# Cordless sliding mitre saw

**Who it is for**
- Carpenters and fitters who cut flooring, skirting and roof trim on sites without mains power. Small chop saws cannot cross a wide board.
- The saw makes square, mitre, bevel and compound crosscuts in timber. It often stands with its back to a wall.

**Cutting**
- Square cut: at least 280 mm wide and 60 mm high.
- Mitre: at least 50° each way, with the usual joinery angles found by feel.
- Bevel: 45° each way, also combined with a 45° mitre. Boards 25 mm thick must pass at either bevel.
- Blade tip speed: 45 to 60 m/s.
- Blade torque: 1.8 N m steady, 2 N m in peaks.
- A 20 N side push on the handle moves the blade 0.5 mm at most.

**Handling**
- Lowering the head takes 10 to 60 N throughout, and it rises by itself.
- The table takes 300 N of timber on the line of cut, out to its front end.
- Set square, the saw needs at most 850 mm front to back through the whole stroke, without the extractor's hose.
- It packs to 600 mm wide and supports work over at least 620 mm.
- At most 18 kg with battery.

**Must fit**
- Standard blades, 216 mm with a 30 mm bore and 2 mm kerf.
- Our 36 V, 2.5 Ah slide-on pack: 75 × 112 × 62 mm, 0.71 kg, foot 58.4 mm wide, 1.2 mm contacts at 8 mm pitch.
- Extractor hoses for a port 35 mm inside and 40 mm outside.

**Conditions**
- Dusty sites, −10 to 40 °C.
- IEC 62841-3-9, including a self-closing guard and a start that takes two deliberate actions.

**Business**
- 20,000 a year.
- Works cost of about €260 without battery.

## Design

## Reaching across a 280 mm board

The blade is given, so I start from its 108 mm radius. I let the spindle come down to 97 mm above the table. The teeth then pass 11 mm below the surface, and the case, 25 mm in radius round the spindle, leaves 97 − 25 = 72 mm for the work. At that height the blade cuts only 2 × √(108² − 97²) = 95 mm at the table, so the head has to travel. With 223 mm of stroke the cut runs from 5 mm behind the fence to 313 mm in front of it.

The rails can move with the head, or stand still while the head runs along them. With the head down and forward, the saw measures about 767 mm from the back of the arm to the handle. Moving rails would add the stroke behind it, 990 mm in all, against the 850 mm allowed. So the rails stand still.

A rail on each side of the head would be the stiffest pair. But the motor takes up the right side, from 31 to 95 mm off the blade, and would run into a rail there. I put both rails on the left, one 65 mm above the other and 68 mm from the blade. They are steel tubes of 25 mm with a 2.5 mm wall; a 20 mm tube with that wall has less than half the bending stiffness. With the head down and forward, the hand is about 600 mm ahead of the arm's pivot, so 20 N sideways twists the arm with 12 N m. That is why the arm has ribs over its full depth.

The carriage runs on sealed linear ball bearings, because of the dust. Two sit on the upper rail and guide it. One on the lower rail only stops it from rolling; a fourth would cost money and add no guidance that I need.

## Keeping the motor off a tilted board

I choose a 9,000 rpm, 1,000 W brushless motor, 60 mm across. Driving the blade directly, it would give 102 m/s at the teeth. A 17-tooth pinion and a 32-tooth wheel bring the blade to 4,780 rpm, or 54 m/s.

Meshing those two directly puts the motor 24.5 mm from the spindle. At best, its 35 mm radius housing then hangs 97 + 24.5 − 35 = 86.5 mm above the table, with its far end 95 mm to the right. Tilted 45° to the right, that end would be below the table. One pair with the axes far enough apart needs a spindle wheel of about 56 mm radius, which leaves less than 41 mm for the work. So I add a 61-tooth idler. The axes are now 85.5 mm apart, and the housing hangs 146 mm above the table when the head is down. At a right bevel the handle's underside and the gear cover become the lowest rigid things, and I estimate 31 mm of room at a right bevel and 49 mm at a left one.

The gears are case-hardened steel in grease, and the spindle is 42CrMo4. Flats on the spindle drive two sintered flanges, and a left-hand M8 bolt clamps the blade between them.

## Angles set from the front

With a wall behind the saw, every angle lock belongs at the front. The turntable has a sprung lever whose 2.5 mm tooth drops into 2.6 mm notches at 0, 15, 22.5, 30, 45 and 60°. A screwed rod then presses on a rim of 100 mm radius. With 2 N m on the grip, its M8 thread pushes with about 2,000 / (0.2 × 8) = 1,250 N. At a friction of 0.15 that holds 19 N m, against 8.7 N m from 20 N on the handle.

The bevel axis lies in the table surface, along the slot, so the blade enters the slot at the same place at every tilt. A lever on the arm would be the simplest bevel lock, but the user would have to reach behind the blade. Instead, a long rod runs through the table to a knob that turns round the mitre rod. A pair of equal gears joins them and reverses the turn, so the rod's thread is left-hand and the knob still tightens clockwise. A sliding pin meets three adjustable screws, for 0° and 45° each way. Its knob is at the back of the arm, so passing a stop still takes a reach behind the blade. That is not solved: the pin needs a pull at the front.

The table's front end stands 216 mm ahead of the front pads, so 300 N there tips the saw with 65 N m. Its own 157 N could resist with at most 157 × 0.214 = 34 N m, even with its weight right over the rear pads. A screw-adjusted foot under the table's arm therefore takes the load and turns with the table. Side extensions on 10 mm rods pull out 80 mm each, from 544 to 704 mm.

## Head, guard and trigger

The head swings 43.5° on a 16 mm axle. A torsion spring of 5.5 mm wire lifts it with 7 to 16 N m, for which it is wound by 34° with the head up. With 1 N m less, I estimate 23 N at the hand at the bottom of the cut but only 8 N at the very top, under the 10 N asked. The hand is 0.37 m and 0.23 m ahead of the hinge there, so the extra torque makes these 23 + 1 / 0.37 = 26 N and 8 + 1 / 0.23 = 12 N. At the bottom the wire sees 32 × 16,000 / (π × 5.5³) = 980 MPa, or about 1,080 MPa with the curvature, so it needs grade DH wire, which breaks at about 1,600 MPa, shot peened. Its fatigue life between 7 and 16 N m has still to be worked out.

A link turns the clear polycarbonate guard open as the head drops. It can only push, so the guard can still be lifted by hand to change the blade. A button must be pressed before the trigger moves. The trigger's switch has two poles, one for the controller's supply and one for the signal to run, so that one electrical fault does not start the blade.

## What 20,000 a year asks of the shapes

Iron castings would add about 1.7 kg for each kilogram of aluminium, and I have 2 kg in hand. The large pieces are therefore pressure die cast in aluminium A380, mostly with 3 mm walls, ribs and draft; only seats, holes, slots and faces are machined. If a die costs €60,000 and lasts for three years' saws, it adds €1 to each, which the cost aim can bear; machining from solid cannot meet it. The arm's pivot and both rail sockets are cut in one setting.

Handle shells, knobs and motor housing are moulded in glass-filled nylon, and the dust ducts in polypropylene. The plastic strips beside the blade are fixed in the middle, with slotted ends, because they grow more than the table does. The bevel clamp is sintered; the detent lever, the wear plate and the plate that carries the guard are blanked. I buy the blade, motor, bearings, switch, hose, screws and battery.

Assembly goes upwards. The table goes on the base. Rails, carriage and end plate go on the arm, and the arm on the table's hub. Then come the lock rods, strips, fence and extensions. The head is built apart, with the motor and dock leads soldered before the handle closes, and slides on to the axle. Hose and battery come last.

## Against the brief

**Met:** the square cut, 313 × 72 mm; mitre, 60° each way, with notches at the usual angles; bevel, 48° each way, and both at 45° together (further on, the arm or handle can meet the fence); tip speed, 54 m/s; widths, 544 mm packed and 704 mm supported; the head rises by itself; blade, pack and port sizes. The front foot, turned down until it touches the bench, carries the table load: the table ends 33 mm ahead of it, so 300 N there tips the saw with 10 N m, and the saw's weight, behind the front pads, resists with at least 157 × 0.19 = 30 N m.

**Met on allowance:** mass, 15.3 + 0.71 = 16.0 kg without the taller fence, to be weighed with it.

**Missed:** support for tall timber. The 28 mm fence lets it tip, and the taller one still has to be worked out: its height, its inner ends, and how it passes the hood and the head.

**To be tested:**
- 25 mm boards at both bevels, on my estimates of 31 and 49 mm.
- The side push, which I estimate at 0.4 mm.
- Hand force, 12 to 26 N by estimate. The 2 N to spare at the top are only 2 × 0.23 = 0.46 N m, 7% of the spring's torque there, so its winding and tolerance must be set once the head has been weighed.
- Torque: 1.8 N m asks 1.8 × 17/32 = 0.96 N m of a motor rated at 1.06 N m, so the drive must be 90% efficient. The 2 N m peaks take the whole rating before any losses, so the motor is ordered for short peaks of 1.2 N m, as they ask 1.06 / 0.9 = 1.18 N m. At 9,000 rpm that is 1,110 W, or 31 A at 36 V before the motor's own losses; whether the pack gives that must be tried too.
- Depth: the solid parts need 767 mm, but the dust hose may loop out behind the arm at the end of the stroke.
- Dust, temperature and the safety standard.

**Not costed:** the €260. Die casting, sintering and the three-bearing carriage serve it.

Some weak spots remain, and three of them could hurt someone. At a 45° mitre with the opposite bevel and the head back, I estimate the centre of gravity just 12 mm inside the rear pads. A stabiliser well clear of the bench would only catch the saw as it falls, so the loop is bent down to 0.5 mm above the bench, 96 mm behind those pads. The pads keep their load, and the saw tilts only 0.3° before the loop carries it. It must still be screwed down for such cuts, and tried for tipping. The fence is 28 mm high; it has a groove and thumb screws for a taller one, which is not included. Timber 72 mm high can tip over so low a fence, so the taller one must come with the saw, clear the dust hood up to a 60° mitre, and be taken off for bevel cuts. The guard passes about 4 mm from both openings in the handle. A fingertip could be caught there, so the left shell has a wall across each; of the handle's 40 mm, the 3 mm wall leaves 37 mm for the fingers, to be tried with gloves on. A padlock's stiff shackle has no room beside that wall, and a cable through the hole in the trigger can only loop round the trigger and rise with it. So the hole takes no more than a warning tag, and the battery must be taken off to keep others from starting the saw. The head's upper stop has no buffer and needs a rubber one, and the depth stop sets no groove depth, which the brief does not ask for. The chute behind the blade empties into the hinge cavity, not straight into the hose; if dust builds up there on trial, it needs a duct to the elbow. Its soft lip hangs down to about 48 mm above the table, so it drags over thicker timber.

The model that follows does not have the taller fence yet. The saw cannot be released before that fence is designed, and the stabiliser and the handle have been tried.

design.py (build123d, millimetres) builds the pieces and their assembly, and ends with product, the parts list, where each made piece names the folder of its shop programs. Its other words: bodies: what moves as one, the first standing still; joins: how the copies of a body hold; joints: a tree, each at 0 in the pose drawn; stops: copies that meet at the end of a range; loops: pins that close a linkage; couples: gears, screws, belts and cables; followers: pushed along until they touch; springs: their two ends; cables: drawn only; order: each copy with the way it comes from, and how far; show: about six seconds of the product at work; slings: cloth or cord fast to two bodies; carries: the load of its use; yearly: how many are made in a year; spec: the ratings, loads, sizes and flows of such a product. Part 1 of 4:

FILE: design.py
"""Cordless 216 mm sliding compound mitre saw."""
import math
from collections import namedtuple
from functools import cache

from build123d import *


DRAFT, WALL = 1, 3
SKIN, CAST, DONE = "skin", "cast", "done"  # a moulded piece: its outside, as it leaves the mould, as machined

MITRE, BEVEL, STROKE, PLUNGE = 60, 48, 223, 43.5  # mitre and bevel combine up to 45 degrees each; further on, the arm meets the fence
DETENTS = (-60, -45, -30, -22.5, -15, 0, 15, 22.5, 30, 45, 60)

# Base, fence and extensions: about the mitre axis, on the bench
TABLE_Z, TABLE_R, DECK_Z, SOLE_Z = 90, 120, 41, 3
FACE_STOCK = 0.5  # table and wings are milled level
DRUM_R, APRON_R, WING_END = 128.5, 149, 211.5
LOCK_R, LOCK_T, LOCK_TOP, LOCK_ARC = 100, 7.5, 64.5, 66  # the rim that the mitre rod presses
WEAR_R, WEAR_T = (78, 92), 1
SCALE_R, SCALE_T, SCALE_ARC, NOTCH_R = (123, 147), 2, (-79, 60), 141.5
SCALE_SCREWS, SCALE_SCREW_R, POINTER_ANGLE = (-62, -20, 40), 136, -17.5
FENCE_END, FENCE_TOP, FENCE_FOOT, FENCE_BACK, FENCE_FLOOR = 268.5, 118, 81, -30.5, 96
FENCE_BOLTS = [(-15.5, s * y) for s in (-1, 1) for y in (152, 198)]
THUMB_Y, THUMB_Z = 240, 102.5
ROD_X, ROD_Z, ROD_D, ROD_LENGTH = (-43, 79), 32.5, 10, 150
EXTENSION_Y, EXTENSION_FRAME, EXTENSION_SOCKET = 212, 38, 29
CLAMP_AT, CLAMP_TOP = (ROD_X[1], 200), 49
PADS = [(x, s * y) for x, y in ((-102, 153), (104, 164)) for s in (-1, 1)]
LOOP_Y, LOOP_Z, LOOP_D, LOOP_X, LOOP_LUG = 32, 28, 6, (-198, -117), 36
LOOP_BORE = 6.6  # takes up the spread of the bent legs; a screw presses each leg on the floor of its hole
LOOP_SUNK = (LOOP_BORE - LOOP_D) / 2
PIVOT_SHOULDER, WAVE_T = 16, 0.7  # a wave washer takes up the end float of each pivot
PIVOT_SUNK = 4 - WAVE_T

# Turntable
FLOOR_Z, ARM_Z, ARM_W, FRONT_X = DECK_Z + WEAR_T, 58, 28.8, 303
KERF_X, KERF_Y, KERF_T = (-14, 154, 322), (3, 15.5, 21.5), 3
KERF_PLAY = 0.5  # the middle screw fixes a strip; slots at its ends let it grow so much each way
KERF_SCREWS = [(KERF_X[1] + x, s * KERF_Y[1]) for x in (-145, 0, 145) for s in (-1, 1)]
THRUST = (8, 21, 4)  # the needle bearing of the bevel lock
GRIP_Z, GRIP_X, KNOB_X, FOOT_X, FOOT_BOSS_Z = 60, 359, FRONT_X + THRUST[2], 295, 31
KNOB_MODULE, KNOB_TEETH, GEAR_RISE = 1.5, 15, 10  # the bevel knob's gear pair
BEVEL_ROD = (math.sqrt((KNOB_MODULE * KNOB_TEETH) ** 2 - GEAR_RISE ** 2), GRIP_Z + GEAR_RISE)
LEVER_AT, LEVER_Y, LEVER_T, LEVER_SPRING_X, LEVER_TOP, LEVER_SWING = (236, 64), -18, 2.5, 190, 70, 5
HUB_X, HUB_R, HUB_WALL = -165, 45, 6
INDEX_AT, PIN_D, PIN_STROKE = (-28, 14), 8, 7  # the pin that meets the bevel stops, and is drawn back to pass them
BEVEL_STOPS = [(0, 1), (45, 1), (-45, -1)]  # the tilt that each stop screw sets, and the side of the pin on which it lies
BEVEL_POINTER = 138  # degrees from +y about the bevel axis

# Arm: about the bevel axis, at the face of the hub
RAIL_Y, RAIL_Z, RAIL_D, RAIL_X = -68, (254, 189), 25, (-115, 250)
SLIDE_PIN, PORT_Z, PORT_D = (-65, 221), 77, (35, 40)
HOSE_X, HOSE_LEAN, HOSE_D = -19, 50, 24
END_PLATE_X = 237

# Carriage and head: seen from the left, the head about its spindle; +z is toward the rails
SPINDLE = (245, 338)
HINGE, GUARD_PIVOT, CRANK_R, CRANK_ANGLE = (-179, -101), (-13, 22), 14.8, -114
ANCHOR, PEG_R, PEG_ANGLE, STOP_AT = (16, -33), 40, 82, (64, 8)  # about the hinge
HOLD_DOWN = (33, -11)  # radius and angle of the hole for the pin that holds the head down
SLEEVE_REAR, SLEEVE_FRONT, BUSH = (-80, -58), 3, (35, 40)
AXLE_D, CASE_W, LINK_Z, LINK_T, DEPTH_SCREW_Z = 16, 24, 17.5, 2.5, 35
BLADE_D, BLADE_BORE, BLADE_T, KERF, TEETH, FLANGE_D = 216, 30, 1.5, 2, 48, 44
MODULE, PINION_TEETH, IDLER_TEETH, GEAR_TEETH, GEAR_Z, GEAR_W = 1, 17, 61, 32, 19, 9  # 9,000 rpm to 4,780
DRIVE_ANGLE = 145  # the idler sets the motor high enough to clear the work at a right bevel
MOTOR_Z, MOTOR_D, MOTOR_LENGTH = 31.5, 60, 56
PLATE_BOLT, PLATE_PEG, PLATE_T = (-45, 6), (20, 46), 3
GUARD_FACE, GUARD_FAR, GUARD_WALL, GUARD_HUB = 31.5, -26.5, 2.5, 39
GUARD_CONE = 51  # the apex of its hub; hub and tip slope at 45 degrees, to clear the work at a left bevel
HORN_END = (-220, -41)
HANDLE_W, HANDLE_EDGE, GRIP_T, STAND_OFF = 20, 8, 1.2, 8.5  # the guard passes between case and handle
HANDLE_Z = -CASE_W - STAND_OFF - HANDLE_W
HANDLE_SCREWS = [(-177, 99), (-98, 171), (-9, 193), (116, 170), (-80, 96), (-147, 44)]
HANDLE_MOUNTS = [(-82, -18), (-104, 2), (15, 104)]
TRIGGER_AT, TRIGGER_SWING, TRIGGER_W, BUTTON_X, BUTTON_STROKE = (13, 176), 10, 12, 2, 4.5
SWITCH_AT, LAMP_AT, RADIO_AT, RADIO_ANGLE = (30, 189), (88, 110), (-179, 73), -47
BOARD_AT, BOARD_SIZE, BOARD_Z = (-34, 132), (56, 84), 8
BOARD_HOLES = [(x, y) for x in (-24, 24) for y in (-38, 38)]
BOARD_PADS = {"plus": (-22, -6), "minus": (-15.5, -37), "U": (-20, -18), "V": (-4, -18), "W": (12, -18)}
BOARD_PLUGS = {"switch": (12, 38), "lamp": (22, 30), "radio": (-22, 29), "heat": (-23, 21)}
DOCK_AT, DOCK_GAP, BLADES_X, BLADES_Y, LEADS_AT = (-223, -46), 8, (-15, -7, 1), 22, (-106, -23)
SPRING_D, SPRING_WIRE, SPRING_FITTED = 6, 0.6, 14
KNOB_SPRING = (11, 1, 16)  # diameter, wire and fitted length: behind the mitre grip, and under the knob of the spindle lock


# ---------------------------------------------------------------- Features

Hole = namedtuple("Hole", "at along d depth kind", defaults=["drill"])  # kind: drill, ream, seat (flat floor), tap (blind) or thread (through)
PITCH = {3: 0.5, 4: 0.7, 5: 0.8, 6: 1, 8: 1.25}
UP, DOWN = (0, 0, 1), (0, 0, -1)
CUT, KEEP = Mode.SUBTRACT, Mode.INTERSECT


def polar(r, angle, centre=(0, 0)):
    return centre[0] + r * math.cos(math.radians(angle)), centre[1] + r * math.sin(math.radians(angle))


def turned(point, angle, centre=(0, 0)):
    return polar(point[1], angle + 90, polar(point[0], angle, centre))


def rect(x0, y0, x1, y1):
    return [(x0, y0), (x1, y0), (x1, y1), (x0, y1)]


def bar(a, b, width):
    angle = math.degrees(math.atan2(b[1] - a[1], b[0] - a[0]))
    return [polar(s * width / 2, angle + 90, p) for p, s in ((a, -1), (b, -1), (b, 1), (a, 1))]


def flipped(points, side):
    return [(p[0], side * p[1], *p[2:]) for p in points]


def corners(points):
    """Each corner of an outline, with the way in, the way out and the angle turned."""
    spots = [Vector(*p[:2]) for p in points]
    for i, p in enumerate(spots):
        a, b = (p - spots[i - 1]).normalized(), (spots[(i + 1) % len(spots)] - p).normalized()
        yield p, a, b, math.atan2(a.cross(b).Z, a.dot(b))


def rounded(points, r):
    """Anticlockwise, with a radius that fits at each corner. One point is a circle, two are a slot."""
    points = [(*p[:2], p[2] if len(p) > 2 else r) for p in points]
    if len(points) < 3:
        return points
    if sum(c[3] for c in corners(points)) < 0:
        points.reverse()
    reach = [p[2] * abs(math.tan(c[3] / 2)) for p, c in zip(points, corners(points))]
    room = [0.96 * math.dist(points[i - 1][:2], p[:2]) / (reach[i - 1] + reach[i] + 1e-9) for i, p in enumerate(points)]
    return [(x, y, r * min(1, room[i], room[(i + 1) % len(room)])) for i, (x, y, r) in enumerate(points)]


def inset(points, by, least=0.1):
    if len(points) < 3:
        return [(x, y, r - by) for x, y, r in points]
    moved = [(p + Vector(-a.Y - b.Y, a.X + b.X) * by / (1 + a.dot(b)), turn) for p, a, b, turn in corners(points)]
    return [(p.X, p.Y, q[2] and max(q[2] - by * math.copysign(1, turn), least)) for (p, turn), q in zip(moved, points)]


def contour(points):
    if len(points) == 1:
        return Wire.make_circle(points[0][2], Plane((*points[0][:2], 0)))
    if len(points) == 2:
        (*a, ra), (*b, rb) = points
        way, open_ = math.degrees(math.atan2(b[1] - a[1], b[0] - a[0])), math.degrees(math.acos((ra - rb) / math.dist(a, b)))
        bends = [[polar(ra, way + t, a) for t in (open_, 180, -open_)], [polar(rb, way + t, b) for t in (-open_, 0, open_)]]
    else:
        bends = []
        for (p, a, b, turn), (_, _, r) in zip(corners(points), points):
            reach, bulge = r * abs(math.tan(turn / 2)), r / math.cos(turn / 2) - r
            bends.append([p - a * reach, p + (b - a).normalized() * bulge, p + b * reach] if r else [p])
    edges = []
    for before, bend in zip(bends[-1:] + bends, bends):
        edges += [Edge.make_line(before[-1], bend[0])] + [Edge.make_three_point_arc(*bend) for _ in bend[2:]]
    return Wire(edges)


def prism(points, z0, z1, r=2, edge=0, draft=DRAFT, wall=0, on=Plane.XY, windows=()):
    """An outline raised from z0 to z1, narrowing by its draft, its far edge rounded; with wall, the room inside it."""
    z1 -= math.copysign(1, z1 - z0) * wall
    lean = abs(z1 - z0) * math.tan(math.radians(draft))

    def raised(outline, way):
        foot = inset(rounded(outline, r), way * wall, abs(lean) + 0.8) if wall else rounded(outline, r)
        return Solid.make_loft([Pos(0, 0, z0) * contour(foot), Pos(0, 0, z1) * contour(inset(foot, way * lean))], True)

    body = raised(points, 1)
    for window in windows:
        body = body.cut(raised(window, -1)).solid()
    if edge and edge - wall > 0.3:
        body = body.fillet(edge - wall, [e for e in body.edges() if abs(e.center().Z - z1) < 1e-4])
    return on.location * body


def pad(*sizes, mode=Mode.ADD, **more):
    add(prism(*sizes, **more), mode=mode)


def pocket(*sizes, **more):
    add(prism(*sizes, **more), mode=CUT)


def plate(points, z0, z1, r=0, **more):
    pad(points, z0, z1, r=r, draft=0, **more)


def bosses(places, d, z0, z1, mode=Mode.ADD, **more):
    add([prism([p], z0, z1, r=d / 2, **more) for p in places], mode=mode)


def spun(section, r=0, mode=Mode.ADD, arc=360, start=0):
    """A section of (radius, z) corners revolved about z."""
    add(Rot(0, 0, start) * Solid.revolve(Plane.XZ * Face(contour(rounded(section, r))), arc, Axis.Z), mode=mode)


def drill(holes):
    """Threads are drawn at their major diameter, above the tapping drill's hole."""
    cutters = []
    for at, along, d, depth, kind in holes:
        pitch = PITCH[d] if kind in ("tap", "thread") else 0
        depth += 2 * pitch * (kind == "thread")
        r, deep = (d - pitch) / 2, depth + 2 * pitch
        section = [(0, -0.5), (d / 2, -0.5), (d / 2, depth), *([(r, depth), (r, deep)] if pitch else []), (0, deep + 0.6 * r * (kind != "seat"))]
        cutters.append(Plane(at, z_dir=along).location * Solid.revolve(Plane.XZ * Face(contour(rounded(section, 0))), 360, Axis.Z))
    for cutter in cutters:
        add(cutter, mode=CUT)


def teeth(module, count, z0, z1, backlash=0.1):
    """An involute spur gear with a tooth on +x."""
    pitch, base = module * count / 2, module * count / 2 * math.cos(math.radians(20))
    root, tip = pitch - 1.25 * module, pitch + module
    unwound = lambda r: math.degrees(math.tan(a := math.acos(min(base / r, 1))) - a)
    half = lambda r: 90 / count - math.degrees(backlash / 2 / pitch) + unwound(pitch) - unwound(r)
    radii, edges = [max(root, base) + (tip - max(root, base)) * k / 4 for k in range(5)], []
    for at in (k * 360 / count for k in range(count)):
        for s in (-1, 1):
            edges.append(Edge.make_spline([polar(r, at + s * half(r)) for r in radii]))
            edges += [Edge.make_line(polar(root, at + s * half(root)), polar(base, at + s * half(root)))] * (root < base)
        edges.append(Edge.make_three_point_arc(*(polar(tip, at + s * half(tip)) for s in (-1, 0, 1))))
        edges.append(Edge.make_three_point_arc(*(polar(root, at + t) for t in (half(root), 180 / count, 360 / count - half(root)))))
    add(Pos(0, 0, z0) * Solid.extrude(Face(Wire.combine(edges)[0]), (0, 0, z1 - z0)))


def flats(d, across, z0, z1, mode=Mode.ADD):
    """A round with two flats."""
    add(prism([(0, 0)], z0, z1, r=d / 2, draft=0) & prism(rect(-d, -across / 2, d, across / 2), z0, z1, r=0, draft=0), mode=mode)


def make_coil(d, wire, length):
    with BuildPart() as p:
        spun(rect(d / 2 - wire, 0, d / 2, length))
    return p.part


Torsion = namedtuple("Torsion", "r wire pitch z start sweep legs")


def wound(r, wire, pitch, turns, z, low, high, past):
    """A right-handed torsion spring whose legs lie against two pins, each (distance, angle, radius)."""
    reach = [math.acos((r + wire / 2 + pin[2]) / pin[0]) for pin in (low, high)]
    start, end = low[1] + math.degrees(reach[0]), high[1] - math.degrees(reach[1])
    return Torsion(r, wire, pitch, z, start, 360 * turns + (end - start) % 360, [pin[0] * math.sin(a) + past for pin, a in zip((low, high), reach)])


def spring_ends(s):
    """The root and the tip of each leg."""
    top = s.z + s.pitch * s.sweep / 360
    return [((*polar(s.r, a), z), (*turned((s.r, leg), a), z)) for a, z, leg in ((s.start, s.z, -s.legs[0]), (s.start + s.sweep, top, s.legs[1]))]


def make_torsion_spring(s):
    ends = spring_ends(s)
    with BuildPart() as p:
        spun(rect(s.r - s.wire / 2 - 0.01, s.z - s.wire / 2 - 0.01, s.r + s.wire / 2 + 0.01, ends[1][0][2] + s.wire / 2 + 0.01))
        for root, tip in ends:
            add(Solid.make_cylinder(s.wire / 2, math.dist(root, tip), Plane(root, z_dir=Vector(tip) - Vector(root))))
    return p.part


# ---------------------------------------------------------------- Standard parts

HEADS = {  # diameter or width across flats, height, key
    "ISO4762": {4: (7, 4, 3), 5: (8.5, 5, 4), 6: (10, 6, 5)},
    "ISO7045": {3: (5.6, 2.4, 0), 4: (8, 3.1, 0), 5: (9.5, 3.7, 0)},
    "TAPPING": {2.9: (5.5, 2.4, 0), 4.2: (8, 3.5, 0)},
    "SHOULDER": {8: (13, 5.5, 4), 10: (16, 7, 5)},
    "ISO4017": {5: (8, 3.5, 0), 8: (13, 5.3, 0)},
}
SHOULDER_THREAD = {"8x12": (6, 6), "8x25": (6, 11), "10x16": (8, 13)}
NUTS = {"ISO4035 M5": (8, 2.7, 0), "ISO4035 M6": (10, 3, 0), "ISO7040 M6": (10, 5.2, 1.8)}  # across flats, height, collar
RINGS = {"ISO7089 M6": (6.4, 12, 1.6), "ISO7093 M4": (4.3, 12, 1), "DIN6799 12": (12, 23, 1.3), "DIN6799 6": (6, 12, 0.7), "WAVE 16": (16.3, 25, WAVE_T), "WAVE 10": (10.2, 16, WAVE_T)}


def hexagon(across, z0, z1, mode=Mode.ADD):
    plate([polar(across / math.sqrt(3), a) for a in range(0, 360, 60)], z0, z1, mode=mode)


@cache
def standard(name):
    kind, size = name.split()[:2]
    d, length = [*map(float, size.lstrip("M").split("x")), 0][:2]
    with BuildPart() as p:
        if kind in HEADS:
            across, high, key = HEADS[kind][d]
            plate([(0, 0, d / 2 - 0.02 * (kind == "SHOULDER"))], 0, -length)
            if kind == "SHOULDER":
                plate([(0, 0, SHOULDER_THREAD[size][0] / 2)], -length, -length - SHOULDER_THREAD[size][1])
            if kind == "ISO4017":
                hexagon(across, 0, high)
            elif key:
                plate([(0, 0, across / 2)], 0, high, edge=0.5)
                hexagon(key, high / 2, high, CUT)
            else:
                plate([(0, 0, across / 2)], 0, high, edge=high / 2)
                add([Rot(0, 0, a) * prism(rect(-d / 2, -d / 10, d / 2, d / 10), high, high / 2, r=0, draft=0) for a in (0, 90)], mode=CUT)
        elif kind == "ISO10642":
            spun([(0, 0), (1.12 * d, 0), (d / 2, -0.62 * d), (d / 2, -length), (0, -length)])
            hexagon(0.625 * d, 0, -1.8, CUT)
        elif kind == "ISO4026":
            plate([(0, 0, d / 2)], 0, -length)
            hexagon(d / 2, 0, -2, CUT)
        elif kind == "ISO4028":
            spun([(0, 0), (d / 2, 0), (d / 2, d / 4 - length), (d / 3, d / 4 - length), (d / 3, -length), (0, -length)])
            hexagon(d / 2, 0, -2, CUT)
        elif kind == "ISO2338":
            plate([(0, 0, d / 2)], 0, length)
        elif kind == "ORING":
            Torus((d + length) / 2, length / 2)
        elif kind == "FOOT":
            pad([(0, 0, d / 2)], 0, -length, draft=23)
        elif name in NUTS:
            across, high, collar = NUTS[name]
            hexagon(across, 0, high)
            if collar:
                pad([(0, 0, 0.47 * across)], high, high + collar, draft=20)
            plate([(0, 0, d / 2)], 0, high + collar, mode=CUT)
        else:
            bore, outside, thick = RINGS[name]
            spun(rect(bore / 2, 0, outside / 2, thick))
    return p.part


def make_ring(bore, outside, length):
    with BuildPart() as p:
        spun(rect(bore / 2, 0, outside / 2, length))
    return p.part


def make_key(width, length):
    with BuildPart() as p:
        plate([(0, width / 2), (0, length - width / 2)], 0, width, r=width / 2, on=Plane.YZ)
    return p.part


# ---------------------------------------------------------------- Base

WING = [(-28, 108), (5, 108), (24, 148), (48, 150), (48, 168), (68, 186), (68, WING_END), (-31, WING_END), (-31, 150)]
FOOT = [(-117, 181, 8), (-117, 156, 10), (-98, 132, 12), (-53, 104, 8), (84, 104, 8), (119, 140, 12), (138, 158, 10), (138, 181, 8)]
WING_NOTCH, FOOT_SCALLOPS = [(41, 174), (75, 174)], [(-108, 140), (127, 144)]
VICE_SOCKET, VICE_D = (-41, 198), 14
WEAR_SEAT, PIVOT_BOSS_Z = (WEAR_R[0] - 0.2, WEAR_R[1] + 0.3), FLOOR_Z + PIVOT_SUNK - PIVOT_SHOULDER + WAVE_T
BASE_HOLES = {
    "pivot": [Hole((0, 0, DECK_Z + FACE_STOCK), DOWN, 10, 13, "ream")],
    "fence": [Hole((*p, TABLE_Z), DOWN, 6, 19, "thread") for p in FENCE_BOLTS],
    "scale": [Hole((*polar(SCALE_SCREW_R, a), DECK_Z), DOWN, 4, 10, "thread") for a in SCALE_SCREWS],
    "rods": [Hole((x, s * WING_END, ROD_Z), (0, -s, 0), ROD_D + 0.2, 76) for x in ROD_X for s in (-1, 1)],
    "clamps": [Hole((CLAMP_AT[0], s * CLAMP_AT[1], CLAMP_TOP), DOWN, 5, 12, "thread") for s in (-1, 1)],
    "loop": [Hole((-143, s * LOOP_Y, LOOP_Z), (1, 0, 0), LOOP_BORE, 25) for s in (-1, 1)],
    "loop screws": [Hole((-133, s * LOOP_Y, LOOP_LUG), DOWN, 4, 5, "thread") for s in (-1, 1)],
    "bench": [Hole((x, s * 166, 22), DOWN, 7, 5) for x in (-103, 125) for s in (-1, 1)],
}

@cache
def base_body(wall):
    top = TABLE_Z + FACE_STOCK * (not wall)
    with BuildPart() as p:
        for s in (-1, 1):
            pad(flipped(WING, s), SOLE_Z, top, r=4, edge=1, wall=wall)
            pad(flipped(rect(-54, 184, -15, WING_END), s), SOLE_Z, FENCE_FOOT, r=8, edge=1, wall=wall)
            pocket([(VICE_SOCKET[0], s * VICE_SOCKET[1], VICE_D / 2)], FENCE_FOOT, FENCE_FOOT - 24, wall=-wall)
            pocket(flipped(WING_NOTCH, s), TABLE_Z + FACE_STOCK, TABLE_Z - 12, r=10, wall=-wall)
        pocket([(0, 0, TABLE_R + 3)], top, DECK_Z - 1, wall=-wall)
        with BuildPart():  # the apron that carries the scale
            pad([(0, 0, APRON_R)], SOLE_Z, DECK_Z, edge=1, wall=wall)
            pad(rect(10, -160, 160, 160), SOLE_Z, DECK_Z + 9, r=0, wall=wall, mode=KEEP)
        pad([(0, 0, DRUM_R)], SOLE_Z, DECK_Z, edge=2, wall=wall)
        pad(rect(-54, -WING_END, 90, WING_END), SOLE_Z, DECK_Z, r=4, edge=1, wall=wall)
        for s in (-1, 1):
            pad(flipped(FOOT, s), SOLE_Z, 22, edge=5, draft=4, wall=wall)
            bosses(flipped(FOOT_SCALLOPS, s), 13, 22, 15, draft=4, wall=-wall, mode=CUT)
            pad(flipped(rect(-143, LOOP_Y - 9, -105, LOOP_Y + 9), s), SOLE_Z, LOOP_LUG, r=4, edge=1, wall=wall)
    return p.part

@cache
def make_base(stage=DONE):
    with BuildPart() as p:
        add(base_body(0))
        pad([(0, 0, WEAR_R[1] + 1.5)], DECK_Z, DECK_Z + FACE_STOCK)
        bosses([(CLAMP_AT[0], s * CLAMP_AT[1]) for s in (-1, 1)], 11, DECK_Z, CLAMP_TOP)
        with BuildPart():  # the lock rim; its ends stop the swing
            pad([(0, 0, LOCK_R)], DECK_Z, LOCK_TOP, windows=[[(0, 0, LOCK_R - LOCK_T)]])
            pad([(0, 0), polar(300, -LOCK_ARC), polar(300, LOCK_ARC)], DECK_Z, LOCK_TOP + 1, r=0, mode=KEEP)
        if stage == SKIN:
            return p.part
        with BuildPart(mode=CUT):  # the ribbed underside
            add(base_body(WALL))
            under = DECK_Z - WALL
            for a in (0, 60, 120):
                pocket(bar(polar(-126, a), polar(126 if a else 147, a), 3.4), under, 18, r=0)
            pocket([(0, 0, 87)], under, 20, windows=[[(0, 0, 83.6)]])
            for s in (-1, 1):
                for x0, x1 in ((-53, -28.5), (61, 89)):
                    add([prism(rect(x0, s * y - 1.7, x1, s * y + 1.7), under + 2, 24, r=0) for y in (140, 180)], mode=CUT)
                pocket(flipped(rect(-60, 180, -32, 215), s), FENCE_FOOT, FENCE_FOOT - 24 - WALL, r=0)
                pocket(flipped(rect(-125, LOOP_Y - 10, -121.5, LOOP_Y + 10), s), under, 22, r=0)
            bosses([(0, 0)], 19, under, PIVOT_BOSS_Z, mode=CUT)
            bosses(FENCE_BOLTS, 12, TABLE_Z - WALL, TABLE_Z - 17, mode=CUT)
            bosses([h.at[:2] for h in BASE_HOLES["scale"]], 9, under, under - 5, mode=CUT)
            bosses([h.at[:2] for h in BASE_HOLES["loop screws"]], 9, LOOP_LUG - WALL, LOOP_Z + LOOP_BORE / 2 + 0.2, mode=CUT)
            for spot in PADS:
                pocket([(*spot, 8)], 22 - WALL, SOLE_Z, windows=[[(*spot, 4.5)]])
        pocket([(0, 0, 9)], 14, PIVOT_BOSS_Z)
        pocket([(0, 0, 4.7)], 29, DECK_Z + 1)
        bosses(FENCE_BOLTS, 4.7, TABLE_Z - 17, TABLE_Z + FACE_STOCK, mode=CUT)
        bosses([(CLAMP_AT[0], s * CLAMP_AT[1]) for s in (-1, 1)], 3.9, DECK_Z - WALL, CLAMP_TOP, mode=CUT)
        pocket(rect(-170, -108, 170, 108), SOLE_Z, 14, r=0, draft=20)
        for s in (-1, 1):  # the hand holds
            pocket(flipped(rect(-30, 190, 66, 230), s), SOLE_Z, 35, r=0, draft=12, edge=4)
        if stage == DONE:
            plate(rect(-60, -WING_END, 90, WING_END), TABLE_Z, TABLE_Z + 1, mode=CUT)
            spun(rect(WEAR_SEAT[0], DECK_Z, WEAR_SEAT[1], DECK_Z + 1), mode=CUT)
            drill(sum(BASE_HOLES.values(), []))
    return p.part


def make_wear_plate():
    with BuildPart() as p:
        spun(rect(WEAR_R[0], 0, WEAR_R[1], WEAR_T))
    return p.part


TICK_R = SCALE_R[0] + 1.5
TICKS = [(POINTER_ANGLE + k, 8 if k % 5 == 0 else 5) for k in range(-MITRE, MITRE + 1)]
NOTCH = rect(math.sqrt(NOTCH_R ** 2 - LEVER_Y ** 2), LEVER_Y - LEVER_T / 2 - 0.05, 150, LEVER_Y + LEVER_T / 2 + 0.05)


def make_mitre_scale(stage=DONE):
    with BuildPart() as p:
        spun(rect(SCALE_R[0], 0, SCALE_R[1], SCALE_T), arc=SCALE_ARC[1] - SCALE_ARC[0], start=SCALE_ARC[0])
        add([Rot(0, 0, a) * prism(NOTCH, 0, SCALE_T, r=0, draft=0) for a in DETENTS], mode=CUT)
        bosses([polar(SCALE_SCREW_R, a) for a in SCALE_SCREWS], 4.5, 0, SCALE_T, draft=0, mode=CUT)
        if stage == DONE:
            add([Rot(0, 0, a) * prism(rect(TICK_R, -0.1, TICK_R + n, 0.1), SCALE_T, SCALE_T - 0.3, r=0, draft=0) for a, n in TICKS], mode=CUT)
    return p.part


LOOP_BEND, LOOP_KNEE, LOOP_GAP = 9, -168, 0.5  # its end lies so far above the bench, which leaves the pads their load
LOOP_LEG = [(LOOP_X[1], 0), (LOOP_KNEE, 0), (LOOP_X[0], LOOP_GAP + LOOP_D / 2 + LOOP_SUNK - LOOP_Z)]
LOOP = [(x, s * LOOP_Y, z) for s in (-1, 1) for x, z in LOOP_LEG[::-s]]


def make_stabiliser():
    with BuildPart() as p:
        with BuildLine() as path:
            FilletPolyline(*LOOP, radius=LOOP_BEND)
        with BuildSketch(Plane((LOOP_X[1], -LOOP_Y, 0), z_dir=(1, 0, 0))):
            Circle(LOOP_D / 2)
        sweep(path=path.wire())
    return p.part


FENCE_STOCK, BRIDGE_NOTCH = 1, rect(-42, 56, -10, 90)
FENCE_HOLES = {
    "bolts": [Hole((*p, FENCE_FLOOR), DOWN, 6.6, 7) for p in FENCE_BOLTS],
    "thumb": [Hole((FENCE_BACK, s * THUMB_Y, THUMB_Z), (1, 0, 0), 5, 8, "thread") for s in (-1, 1)],
}


@cache
def make_fence(stage=DONE):
    with BuildPart() as p:
        for s in (-1, 1):
            pad(flipped(rect(FENCE_BACK, 30, FENCE_STOCK, FENCE_END), s), FENCE_FOOT, FENCE_FLOOR)
            pad(flipped(rect(-7, 24, FENCE_STOCK, FENCE_END), s), FENCE_FOOT, FENCE_TOP, edge=1)
            pad(flipped(rect(FENCE_BACK, 60, -24, FENCE_END), s), FENCE_FOOT, 102, edge=1)
            pad(flipped(rect(FENCE_BACK, 212, -24, FENCE_END), s), FENCE_FOOT, 109, edge=1)
        with BuildPart():  # the dished bridge behind the cut
            spun([(33, FENCE_FOOT), (79, FENCE_FOOT), (77, 116, 4), (60, 116, 6), (33.5, 95, 2)], arc=180, start=90)
            pad(rect(-90, -90, -19, 90), FENCE_FOOT, 120, r=0, mode=KEEP)
            add([prism(flipped(BRIDGE_NOTCH, s), 117, 108) for s in (-1, 1)], mode=CUT)
        plate([(-21, 89), (21, 89), (70, 120), (-70, 120)], -23, 2, on=Plane.YZ, mode=CUT)  # room for the blade at any mitre and bevel
        if stage == SKIN:
            return p.part
        with BuildPart(mode=CUT):
            spun([(36.5, FENCE_FOOT), (76, FENCE_FOOT), (74.2, 113, 1.5), (61, 113, 3), (37, 94, 1)], arc=180, start=90)
            pad(rect(-90, -90, -22.5, 90), FENCE_FOOT, 120, r=0, mode=KEEP)
            add([prism(flipped(BRIDGE_NOTCH, s), 117, 108, wall=-WALL) for s in (-1, 1)], mode=CUT)
        for s in (-1, 1):
            pocket(flipped(rect(-27, 215, -3, FENCE_END - 3.5), s), FENCE_FOOT, FENCE_FLOOR - WALL, edge=1)
        pocket(rect(-100, -EXTENSION_Y, 10, EXTENSION_Y), FENCE_FOOT, TABLE_Z, r=0)
        pocket(rect(-100, -TABLE_R - 4, 10, TABLE_R + 4), TABLE_Z, TABLE_Z + 0.5, r=0)
        if stage == DONE:
            plate(rect(0, -300, 10, 300), 0, 130, mode=CUT)
            drill(sum(FENCE_HOLES.values(), []))
    return p.part


EXTENSION_BLOCK = rect(1, 61, 81, TABLE_Z)
EXTENSION_LUGS = [(-53, 80.5), (-53, 22, 10), (-33, 22, 10), (-30, 61), (55, 61), (70, 22, 10), (90, 22, 10), (84, 62), (79, 80.5)]


def extension_holes(side):
    """side: 1 left, -1 right."""
    return [Hole((VICE_SOCKET[0], 80.5, side * 22), (0, -1, 0), VICE_D, 6)]


@cache
def make_extension(side, stage=DONE):
    ends = [(x, ROD_Z) for x in ROD_X]
    with BuildPart() as p:
        pad(EXTENSION_LUGS, 0, side * EXTENSION_FRAME, r=3, edge=1, draft=0.6)
        pad(EXTENSION_BLOCK, 0, side * 60, r=3, edge=1.5, draft=0.6)
        bosses(ends, 11, side * EXTENSION_FRAME, side * (EXTENSION_SOCKET + 4), mode=CUT)
        if stage == SKIN:
            return p.part
        with BuildPart(mode=CUT):
            pad(EXTENSION_LUGS, 0, side * EXTENSION_FRAME, r=3, wall=WALL)
            pad(EXTENSION_BLOCK, 0, side * 60, r=3, wall=WALL)
            add([prism(rect(x - 20, 10, x + 20, ROD_Z + 8.5), side * 60, 0, r=0) for x in ROD_X], mode=CUT)
        bosses(ends, ROD_D + 0.55, 0, side * EXTENSION_SOCKET, draft=0.5, mode=CUT)
        bosses(ends, 5.5, side * EXTENSION_SOCKET, side * (EXTENSION_SOCKET + 4), mode=CUT)
        if stage == DONE:
            drill(extension_holes(side))
    return p.part


ROD_HOLE = Hole((0, 0, 0), UP, 5, 10, "tap")


def make_extension_rod():
    with BuildPart() as p:
        plate([(0, 0, ROD_D / 2)], 0, ROD_LENGTH)
        drill([ROD_HOLE])
    return p.part


def make_wing_knob(stage=DONE):
    """Moulded over the head of an M5 bolt; it clamps an upper fence, which is taken off for bevel cuts."""
    with BuildPart() as p:
        pad([(-9, 0, 2.2), (9, 0, 2.2)], -3, 12, edge=1)
        pad([(0, 0, 6.5)], -3, 5.5, edge=2)
        pad([(0, 0, 4.8)], -3, -5.2)  # short, so that the arm passes at a compound angle
        if stage != SKIN:
            pocket([(0, 0, 3)], -5.2, 0)
        if stage == DONE:
            add(standard("ISO4017 M5x20"), mode=CUT)
    return p.part


def make_round_knob(stage=DONE):
    """Moulded over the head of an M5 bolt."""
    with BuildPart() as p:
        pad([(0, 0, 8)], -3, 7, edge=2)
        bosses([polar(9.5, a) for a in range(0, 360, 60)], 5, 8, -3, mode=CUT)
        if stage != SKIN:
            pocket([(0, 0, 3)], -3, 0)
        if stage == DONE:
            add(standard("ISO4017 M5x20"), mode=CUT)
    return p.part


# ---------------------------------------------------------------- Turntable

FRONT_ARM = [(100, -ARM_W), (240, -ARM_W, 20), (268, -45, 20), (308, -45), (328, -22), (328, 22), (308, 45), (268, 45, 20), (240, ARM_W, 20), (100, ARM_W)]
HUB_ROOM = rect(-220, -70, -140.5, 70)  # what the rear slide of the die forms
HUB_STOCK, KEEPER = 0.5, (153, LEVER_Y - 6)  # the washer that keeps the detent lever up
KERF_Z, COVER_SCREW, POINTER_Z, NOSE_Z = TABLE_Z - KERF_T, (-116, 0), 70, 84
FORK_X = LOCK_R + 7  # the fork that holds the tip of the mitre rod sideways
HUB_BOSSES, FACED_FROM, ROD_SHANK = [(0, TABLE_Z), BEVEL_ROD], -126.5, 6.4
INDEX_R, INDEX_ANGLE = math.hypot(*INDEX_AT), math.degrees(math.atan2(INDEX_AT[1], INDEX_AT[0]))
STOP_X, STOP_LUG = HUB_X + 4.5, (6.5, 18)  # each stop screw lies along the path of the index pin, in a lug from and to so far from it


def at_stop(points, tilt, side):
    """Places on the hub, given from the index pin at that stop: outward, and along its path."""
    return [turned((INDEX_R + u, side * v), INDEX_ANGLE + tilt, (0, TABLE_Z)) for u, v in points]


TABLE_HOLES = {
    "pivot": [Hole((0, 0, FLOOR_Z), UP, 10, PIVOT_SUNK, "seat"), Hole((0, 0, FLOOR_Z), UP, 8, PIVOT_SUNK + 15, "tap")],
    "bevel pivot": [Hole((HUB_X, 0, TABLE_Z), (1, 0, 0), 10, PIVOT_SUNK, "seat"), Hole((HUB_X, 0, TABLE_Z), (1, 0, 0), 8, PIVOT_SUNK + 15, "tap")],
    "kerf": [Hole((*p, KERF_Z), DOWN, 4, 8.2, "thread") for p in KERF_SCREWS],
    "mitre rod": [Hole((FRONT_X + 1, 0, GRIP_Z), (-1, 0, 0), 8, 18, "thread")],
    "bevel rod": [Hole((FRONT_X + 1, *BEVEL_ROD), (-1, 0, 0), 8.2, 10), Hole((HUB_X, *BEVEL_ROD), (1, 0, 0), 8.2, 30)],
    "thrust": [Hole((FRONT_X + 1, *BEVEL_ROD), (-1, 0, 0), THRUST[1] + 1, 1, "seat")],
    "stops": [Hole((STOP_X, *at_stop([(0, STOP_LUG[1])], a, s)[0]), (0, *polar(-s, INDEX_ANGLE + a + 90)), 5, STOP_LUG[1] - STOP_LUG[0], "thread") for a, s in BEVEL_STOPS],
    "foot": [Hole((FOOT_X, 0, FOOT_BOSS_Z), UP, 8, 17, "tap")],
    "lever": [Hole((LEVER_AT[0], -ARM_W, LEVER_AT[1]), (0, 1, 0), 3.98, 18.5, "ream")],
    "keeper": [Hole((*KEEPER, 53), UP, 4, 8, "tap")],
    "pointer": [Hole((*polar(TABLE_R, POINTER_ANGLE), POINTER_Z), (*polar(-1, POINTER_ANGLE), 0), 3, 5, "thread")],
    "cover": [Hole((*COVER_SCREW, TABLE_Z), DOWN, 4, 9, "thread")],
}


@cache
def table_body(wall):
    top = TABLE_Z + FACE_STOCK * (not wall)
    with BuildPart() as p:
        pad([(0, 0, TABLE_R + 0.4)], FLOOR_Z, top, edge=1.5, wall=wall)
        pad(FRONT_ARM, FLOOR_Z, top, r=4, edge=1, wall=wall)
        pad(rect(-140.5 if wall else -150, -33.5, -100, 33.5), FLOOR_Z, top, edge=1, wall=wall)
        pocket(rect(KERF_X[0] - 0.3, -KERF_Y[2] - 0.3, KERF_X[2] + 0.3, KERF_Y[2] + 0.3), top, KERF_Z, wall=-wall)
        pocket(rect(-12, -11, 300, 11), top, 74, r=4, edge=2, wall=-wall)
        pocket(rect(280, -6.5, 318, 6.5), top, 77.5, wall=-wall)
    return p.part


@cache
def make_turntable(stage=DONE):
    on_hub, under, top = Plane.YZ, TABLE_Z - WALL, TABLE_Z + FACE_STOCK
    with BuildPart() as p:
        add(table_body(0))
        for s in (-1, 1):
            pad(flipped(rect(-146, 27.5, -127, 32.5), s), TABLE_Z - 4, 130, r=2, edge=1)
            pocket([(262, s * 35), (300, s * 35)], top, TABLE_Z - 1, r=3, draft=10)
        with BuildPart(mode=CUT):  # the shallow band in the table
            spun([(44.5, top), (46, TABLE_Z - 0.8), (62, TABLE_Z - 0.8), (63.5, top)], arc=180, start=-90)
        pocket(HUB_ROOM, FLOOR_Z - 2, 140, r=0)
        with BuildPart():  # the bevel hub
            pad([(0, TABLE_Z, HUB_R + 0.3)], -138, HUB_X - HUB_STOCK, draft=0.7, on=on_hub)
            pad(HUB_ROOM, FLOOR_Z - 2, 140, r=0, mode=KEEP)
        with BuildPart(mode=CUT):  # its ribbed face
            pad([(0, TABLE_Z, HUB_R - 4)], HUB_X - HUB_STOCK, -145, draft=2, on=on_hub)
            for spot, d in zip(HUB_BOSSES, (17, 14)):
                pocket([spot], -145, HUB_X - 1, r=d / 2, on=on_hub)
            for stop in BEVEL_STOPS:
                pocket(at_stop([(-4.4, STOP_LUG[0]), (4.4, STOP_LUG[0]), (4.4, 14), (11, 14), (9, STOP_LUG[1]), (-4.4, STOP_LUG[1])], *stop), -145, HUB_X - 1, r=1, on=on_hub)
            for a in (25, 275, *(INDEX_ANGLE + tilt + 22 * side for tilt, side in BEVEL_STOPS)):
                pocket(bar((0, TABLE_Z), polar(HUB_R, a, (0, TABLE_Z)), 3.4), -145, HUB_X - 1, r=0, on=on_hub)
        for stop in BEVEL_STOPS:  # a recess in the rim for the key
            pocket(at_stop(rect(-4, STOP_LUG[1] - 0.3, 4, 42), *stop), HUB_X - HUB_STOCK, STOP_X + 5, r=1, on=on_hub)
        bosses(HUB_BOSSES, 6.4, HUB_X - HUB_STOCK, -144.6, on=on_hub, mode=CUT)
        if stage == SKIN:
            return p.part
        with BuildPart(mode=CUT):  # the underside
            add(table_body(WALL))
            pocket(rect(FRONT_X - 7, -60, 340, 60), under + 1, FLOOR_Z - 1, r=0)
            pocket([(0, 0, 87)], under, FLOOR_Z, windows=[[(0, 0, 80.5)]])
            for s in (-1, 1):
                stop = LOCK_ARC + MITRE
                pocket([turned((x, s * y), s * stop) for x, y in rect(84, -0.8, TABLE_R, 3.2)], under, FLOOR_Z + 4, r=0)
                for a in (50, 90):
                    pocket(bar(polar(36, s * a), polar(TABLE_R, s * a), 3.2), under, LOCK_TOP + 3, r=0)
            pocket([(0, 0, 9.5)], 73, FLOOR_Z)
            pocket(rect(-82, -1.8, 82, 1.8), under, FLOOR_Z + 4, r=0)
            pocket(rect(FORK_X - 3, -12.5, FORK_X + 3, 12.5), 73, GRIP_Z - 5, r=1)
            bosses([COVER_SCREW], 8.2, under, under - 5, mode=CUT)
            pocket(rect(108, -33, 252, 33), under + 1, KERF_Z - WALL, r=0)
            pocket(rect(FOOT_X - 5, -8, FRONT_X, 8), under, 72, r=0)
            bosses(KERF_SCREWS, 8.2, under, KERF_Z - 8, mode=CUT)
            lift = (LEVER_AT[0] - KEEPER[0] + 4) * math.sin(math.radians(LEVER_SWING))
            pocket(rect(KEEPER[0] - 2.5, -13, KEEPER[0] + 2.5, -5), 73, ARM_Z, r=1)
            for x, roof in ((KEEPER[0], LEVER_TOP + lift), (LEVER_AT[0], LEVER_TOP + 1)):  # the cheeks of the detent lever, and its stop
                pocket(rect(x - 4.3, -ARM_W, x + 4.3, LEVER_Y - LEVER_T / 2 - 0.1), under, ARM_Z, r=1, draft=0.6)
                pocket(rect(x - 4.3, LEVER_Y + LEVER_T / 2 + 0.1, x + 4.3, -11.5), under, ARM_Z, r=1, draft=0.6)
                pocket(rect(x - 4.1, LEVER_Y - 3, x + 4.1, LEVER_Y + 3), under, roof, r=0, draft=0.6)
            bosses([(LEVER_SPRING_X, LEVER_Y)], 4, under, KERF_Z - WALL - 3, mode=CUT)
        pocket(rect(FORK_X - 4, -ROD_SHANK / 2 - 0.15, FORK_X + 4, ROD_SHANK / 2 + 0.15), GRIP_Z - 6, GRIP_Z + 5, r=0, draft=0.6)
        for x0, x1 in ((-92, -70), (70, 92)):  # the way of the bevel rod
            pocket(rect(x0, BEVEL_ROD[0] - 5, x1, BEVEL_ROD[0] + 5), FLOOR_Z, BEVEL_ROD[1] + 5, r=0)
        pocket(rect(118, -60, 340, 60), FLOOR_Z, ARM_Z, r=0)
        pocket(rect(-137, -60, -117, 60), FLOOR_Z, ARM_Z, r=0)
        pocket(rect(FRONT_X, -60, 340, 60), ARM_Z - 1, NOSE_Z - 0.5, r=0)
        pocket(rect(FRONT_X - 9, LEVER_Y - 1.9, FRONT_X + 3, LEVER_Y + 1.9), ARM_Z, LEVER_TOP + 2, r=0)
        pad([(FOOT_X, 0, 7.5)], 72, FOOT_BOSS_Z, edge=1)
        pad([(*KEEPER, 3.9)], ARM_Z + 1, 53)
        pocket([(FOOT_X, 0, 3.35)], FOOT_BOSS_Z, 67, draft=1.2)
        pocket([(0, 0, 3.3)], FLOOR_Z, 68)
        if stage == DONE:
            plate(rect(-60, 30, 60, 150), HUB_X - 2, HUB_X, on=on_hub, mode=CUT)
            plate(rect(FACED_FROM, -130, 340, 130), TABLE_Z, TABLE_Z + 1, mode=CUT)
            drill(sum(TABLE_HOLES.values(), []))
    return p.part


def make_kerf_strip(stage=DONE):
    half, ends = KERF_X[2] - KERF_X[1], [x - KERF_X[1] for x, y in KERF_SCREWS if y > 0 and x != KERF_X[1]]
    with BuildPart() as p:
        pad(rect(-half, KERF_Y[0] - KERF_Y[1], half, KERF_Y[2] - KERF_Y[1]), KERF_T, 0, draft=1)
        plate([(KERF_Y[0] - KERF_Y[1] - 0.5, KERF_T - 0.5), (KERF_Y[0] - KERF_Y[1] - 0.5, 0), (KERF_Y[0] - KERF_Y[1] + 2.5, 0)], -half - 1, half + 1, on=Plane.YZ, mode=CUT)
        if stage != SKIN:
            for hole in ([(0, 0)], *([(x - KERF_PLAY, 0), (x + KERF_PLAY, 0)] for x in ends)):
                pocket(hole, KERF_T, KERF_T - 2.3, r=4.5, draft=45)
                plate(hole, 0, KERF_T, r=2.2, mode=CUT)
    return p.part


def make_mitre_pointer(stage=DONE):
    drop = POINTER_Z - DECK_Z - SCALE_T - 1
    with BuildPart() as p:
        pad(rect(-4, -drop, 4, 9), 0, 3, r=1, edge=0.5)
        pad([(-2.5, -drop), (2.5, -drop), (2.5, 3 - drop), (-2.5, 3 - drop)], 0, 8, r=1, draft=3)
        if stage != SKIN:
            plate([(0, 0, 1.7)], 0, 3, mode=CUT)
    return p.part


MITRE_ROD_X = (LOCK_R - 0.25, GRIP_X + 36)  # its tip presses the lock rim
MITRE_ROD_LENGTH, MITRE_THREAD, GRIP_FLAT = MITRE_ROD_X[1] - MITRE_ROD_X[0], 120, 18


def mitre_rod_section(r):
    """Its shank passes the core of the thread in the turntable; r: the radius of the threaded end."""
    end, step = MITRE_ROD_LENGTH, MITRE_ROD_LENGTH - MITRE_THREAD
    return [(0, 0), (ROD_SHANK / 2 - 0.3, 0), (ROD_SHANK / 2, 0.5), (ROD_SHANK / 2, step - 1.5), (3.6, step), (r, step + 0.4), (r, end), (0, end)]


def make_mitre_rod():
    length = MITRE_ROD_LENGTH
    with BuildPart() as p:
        spun(mitre_rod_section(4))
        plate(rect(-5, 3, 5, 5), length - GRIP_FLAT, length, mode=CUT)
    return p.part


GRIP_BOSS = 13

KNOB_SEAT = GRIP_X - GRIP_BOSS - KNOB_SPRING[2]  # a spring keeps the bevel knob in mesh, and leaves the grip free to screw in


def make_mitre_grip(stage=DONE):
    """Moulded over the thread and the flat of the rod."""
    with BuildPart() as p:
        pad([(0, 0, 18)], 0, 40, edge=7)
        for a in range(0, 360, 45):
            pad([(*polar(16.5, a), 3)], 0, 30, edge=2)
        if stage == SKIN:
            return p.part
        with BuildPart(mode=CUT):
            pad([(0, 0, 18)], 0, 40, edge=7, wall=WALL)
            pocket([(0, 0, 7.6)], 40 - WALL, 0)
            for a in (0, 90):
                pocket(bar(polar(-17, a), polar(17, a), 2.2), 40 - WALL, 4, r=0, draft=0.7)
        pad([(0, 0, 6.9)], 0, -GRIP_BOSS)
        if stage == DONE:
            add(Pos(0, 0, MITRE_ROD_X[0] - GRIP_X) * make_mitre_rod(), mode=CUT)
    return p.part


def make_bevel_knob(stage=DONE):
    ring, end = 24.5, 47.5
    with BuildPart() as p:
        pad([(0, 0, 20)], end, ring, edge=2)
        for a in range(0, 360, 30):
            pad([(*polar(19, a), 2.4)], end, ring + 5, edge=1)
        pad([(0, 0, 13.3)], ring, 8)
        teeth(KNOB_MODULE, KNOB_TEETH, 0, 8, 0.15)
        pad([(0, 0, 6.8)], 0, 0.4 - THRUST[2])
        if stage == SKIN:
            return p.part
        with BuildPart(mode=CUT):
            pad([(0, 0, 20)], end, ring, edge=2, wall=WALL)
            pad([(0, 0, 10.6)], ring + WALL, 10.5)
            pocket([(0, 0, 6.9)], 10.5, KNOB_SEAT - KNOB_X)
        pocket([(0, 0, 4.58)], end, -THRUST[2], draft=0.55)
    return p.part

BEVEL_ROD_X = (HUB_X - 16, KNOB_X + 16)  # its left-hand thread draws the clamp plate against the hub of the arm as the knob turns clockwise
CROSS_PIN, PINION_HUB = 11.5, 7
ROD_PIN = Hole((-4, 0, KNOB_X + CROSS_PIN - BEVEL_ROD_X[0]), (1, 0, 0), 3.02, 9, "ream")


def make_bevel_rod():
    length = BEVEL_ROD_X[1] - BEVEL_ROD_X[0]
    with BuildPart() as p:
        plate([(0, 0, 4)], 0, length)
        drill([ROD_PIN])
    return p.part


PINION_PIN = Hole((-PINION_HUB, 0, CROSS_PIN), (1, 0, 0), 2.98, 15, "ream")


def make_rod_pinion(stage=DONE):
    with BuildPart() as p:
        teeth(KNOB_MODULE, KNOB_TEETH, 0, 7, 0.15)
        plate([(0, 0, PINION_HUB)], 7, 15)
        plate([(0, 0, 4.02)], 0, 15, mode=CUT)
        if stage == DONE:
            drill([PINION_PIN])
    return p.part


CLAMP_T, CLAMP_BOSS, CLAMP_REACH = 6, (16, 3), math.hypot(BEVEL_ROD[0], BEVEL_ROD[1] - TABLE_Z)
CLAMP_ANGLE = math.degrees(math.atan2(BEVEL_ROD[1] - TABLE_Z, BEVEL_ROD[0]))
CLAMP_OUTLINE, CLAMP_EYE = [(0, 0, 14.5), (CLAMP_REACH, 0, 11)], (0, 0, 5.1)
CLAMP_HOLE = Hole((CLAMP_REACH, 0, CLAMP_T), DOWN, 8, CLAMP_T + CLAMP_BOSS[1] + 1, "thread")


def make_clamp_plate(stage=DONE):
    with BuildPart() as p:
        plate(CLAMP_OUTLINE, 0, CLAMP_T)
        plate([(CLAMP_REACH, 0, CLAMP_BOSS[0] / 2)], 0, -CLAMP_BOSS[1])
        plate([CLAMP_EYE], 0, CLAMP_T, mode=CUT)
        if stage == DONE:
            drill([CLAMP_HOLE])
    return p.part


TOOTH_X, PAD_X = NOTCH[0][0] + 0.5, FRONT_X + 3
LEVER_EYES = [(0, 0, 2.1), (PAD_X + 13 - LEVER_AT[0], 0.5, 1.6)]  # for its pin, and for the pad to flow through
# The detent lever: its tooth drops into the notches of the scale
LEVER = [(x - LEVER_AT[0], z - LEVER_AT[1], r) for x, z, r in [
    (TOOTH_X, DECK_Z, 1), (TOOTH_X + 6, DECK_Z, 1), (TOOTH_X + 6, 56, 2), (232, 56, 3), (238, 46, 2), (245, 46, 2), (245, 59, 2), (PAD_X + 21, 59, 1.5),
    (PAD_X + 21, LEVER_TOP, 1.5), (LEVER_SPRING_X + 1.8, LEVER_TOP, 0.3), (LEVER_SPRING_X + 1.8, LEVER_TOP + 4, 1), (LEVER_SPRING_X - 1.8, LEVER_TOP + 4, 1),
    (LEVER_SPRING_X - 1.8, LEVER_TOP, 0.3), (TOOTH_X - 7, LEVER_TOP, 2), (TOOTH_X - 7, 56, 3), (TOOTH_X, 47, 3)]]


def make_detent_lever():
    with BuildPart() as p:
        plate(LEVER, -LEVER_T / 2, LEVER_T / 2)
        for eye in LEVER_EYES:
            plate([eye], -LEVER_T, LEVER_T, mode=CUT)
    return p.part


def lever_in_pad():
    return Plane((0, 0, LEVER_AT[0] - PAD_X), x_dir=(0, 0, 1), z_dir=(-1, 0, 0)).location * make_detent_lever()


def make_thumb_pad(stage=DONE):
    """Moulded over the end of the detent lever."""
    body, tab = rect(-22, -16, 4, 10.5), rect(-22, -16, -4.5, 7)
    with BuildPart() as p:
        pad(body, 0, 24, r=4, edge=3, draft=2)
        pad(tab, 0, 33, r=4, edge=3, draft=2)
        if stage == SKIN:
            return p.part
        with BuildPart(mode=CUT):
            pad(body, 0, 24, r=4, edge=3, draft=2, wall=2.5)
            pad(tab, 0, 33, r=4, edge=3, draft=2, wall=2.5)
            pocket(rect(-3.8, -7.8, 6, 12), 30, 0, r=1)
        if stage == DONE:
            add(lever_in_pad(), mode=CUT)
    return p.part


FOOT_H, FOOT_BOLT_Z = 14, 8


def make_front_foot(stage=DONE):
    """Moulded over the head of an M8 bolt."""
    with BuildPart() as p:
        pad([(0, 0, 15.2)], 0, FOOT_H, edge=3)
        pocket([(0, 0, 4.5)], FOOT_H, FOOT_BOLT_Z)
        if stage == SKIN:
            return p.part
        for a in range(0, 360, 60):
            pocket([polar(10.5, a - 15), polar(10.5, a + 15)], 0, FOOT_H - 3, r=1.5)
        if stage == DONE:
            add(Pos(0, 0, FOOT_BOLT_Z) * Rot(180, 0, 0) * standard("ISO4017 M8x35"), mode=CUT)
    return p.part


def make_hub_cover(stage=DONE):
    """Keeps chips off the hub, and leads them on to the hood."""
    box = rect(-10, -23, 8, 23)
    with BuildPart() as p:
        pad(box, 0, 33, r=3, edge=3, draft=3)
        pad(rect(0, -9, 34, 9), 0, 2.5)
        for y in (-14, 14):
            pad(rect(4, y - 1.2, 12, y + 1.2), 0, 24, r=1)
        pocket(rect(-6, -5.2, 4.8, 5.2), 33, 2.5)
        if stage == SKIN:
            return p.part
        for s in (-1, 1):
            pocket(flipped(rect(-7.5, 7.5, 5.5, 20.5), s), 0, 30.5, edge=1, draft=3)
        plate([(0, 0, 2.25)], 0, 2.5, mode=CUT)
    return p.part


DIAL_W, DIAL_T, DIAL_R, DIAL_X = 9, 0.5, HUB_R + 0.25, -152
DIAL_TICKS = [(a, 7 if a % 15 == 0 else 4.5) for a in range(-BEVEL, BEVEL + 1, 3)]
DIAL_ARC = BEVEL + 4


def make_bevel_scale():
    with BuildPart() as p:
        spun(rect(DIAL_R, 0, DIAL_R + DIAL_T, DIAL_W), arc=2 * DIAL_ARC, start=-DIAL_ARC)
        add([Rot(0, 0, a) * prism(rect(DIAL_R + DIAL_T - 0.3, -0.1, DIAL_R + 1, 0.1), 1, end, r=0, draft=0) for a, end in DIAL_TICKS], mode=CUT)
    return p.part


# ---------------------------------------------------------------- Bevel arm and slide

ARM_BACK = -125
ARM_COLUMN = [(-30, 0), (32, 0), (33, 102, 10), (-8, 143, 20), (-47, 158, 10), (-47, RAIL_Z[0]), (-88, RAIL_Z[0]), (-91, 150, 60), (-91, 116, 40), (-30, 40, 20)]
ARM_FRONT = [(0, -70), (0, 44, 0), (-3, 47, 0), (-3, 100, 4), (-53, 148, 6), (-53, 212.5, 1), (-75, 213.5, 1), (-75, 300)]
ARM_REAR = [(-117, 300), (-122, 259, 40), (-121, 200, 100), (-113, 118, 30), (-87, 82, 100), (-63, 22, 40), (-57, -70)]
ARM_FACET = [(-52, -93), (-2, -41), (20, -41), (20, -120), (-52, -120)]
ARM_BOSSES = [(0, 0, HUB_R + 2.2), (RAIL_Y, RAIL_Z[0], 25), (RAIL_Y, RAIL_Z[1], 24.5)]
SOCKET_FACE, PIN_X, LUG_Y = (-75, -53), -14.5, (-92, -72)
DUCT_SCREWS = [(-28, PORT_Z + 14), (-28, PORT_Z - 10)]
HOSE_WAY = (0, math.sin(math.radians(HOSE_LEAN)), math.cos(math.radians(HOSE_LEAN)))
HOSE_IN = Vector(HOSE_X, 0, PORT_Z)
INDEX_BOSS, RAIL_SEAT, RAIL_DEPTH = -30, RAIL_D - 0.05, 34
SIDE_SLOT = (-38, 12, 16)  # its floor, width and length between centres
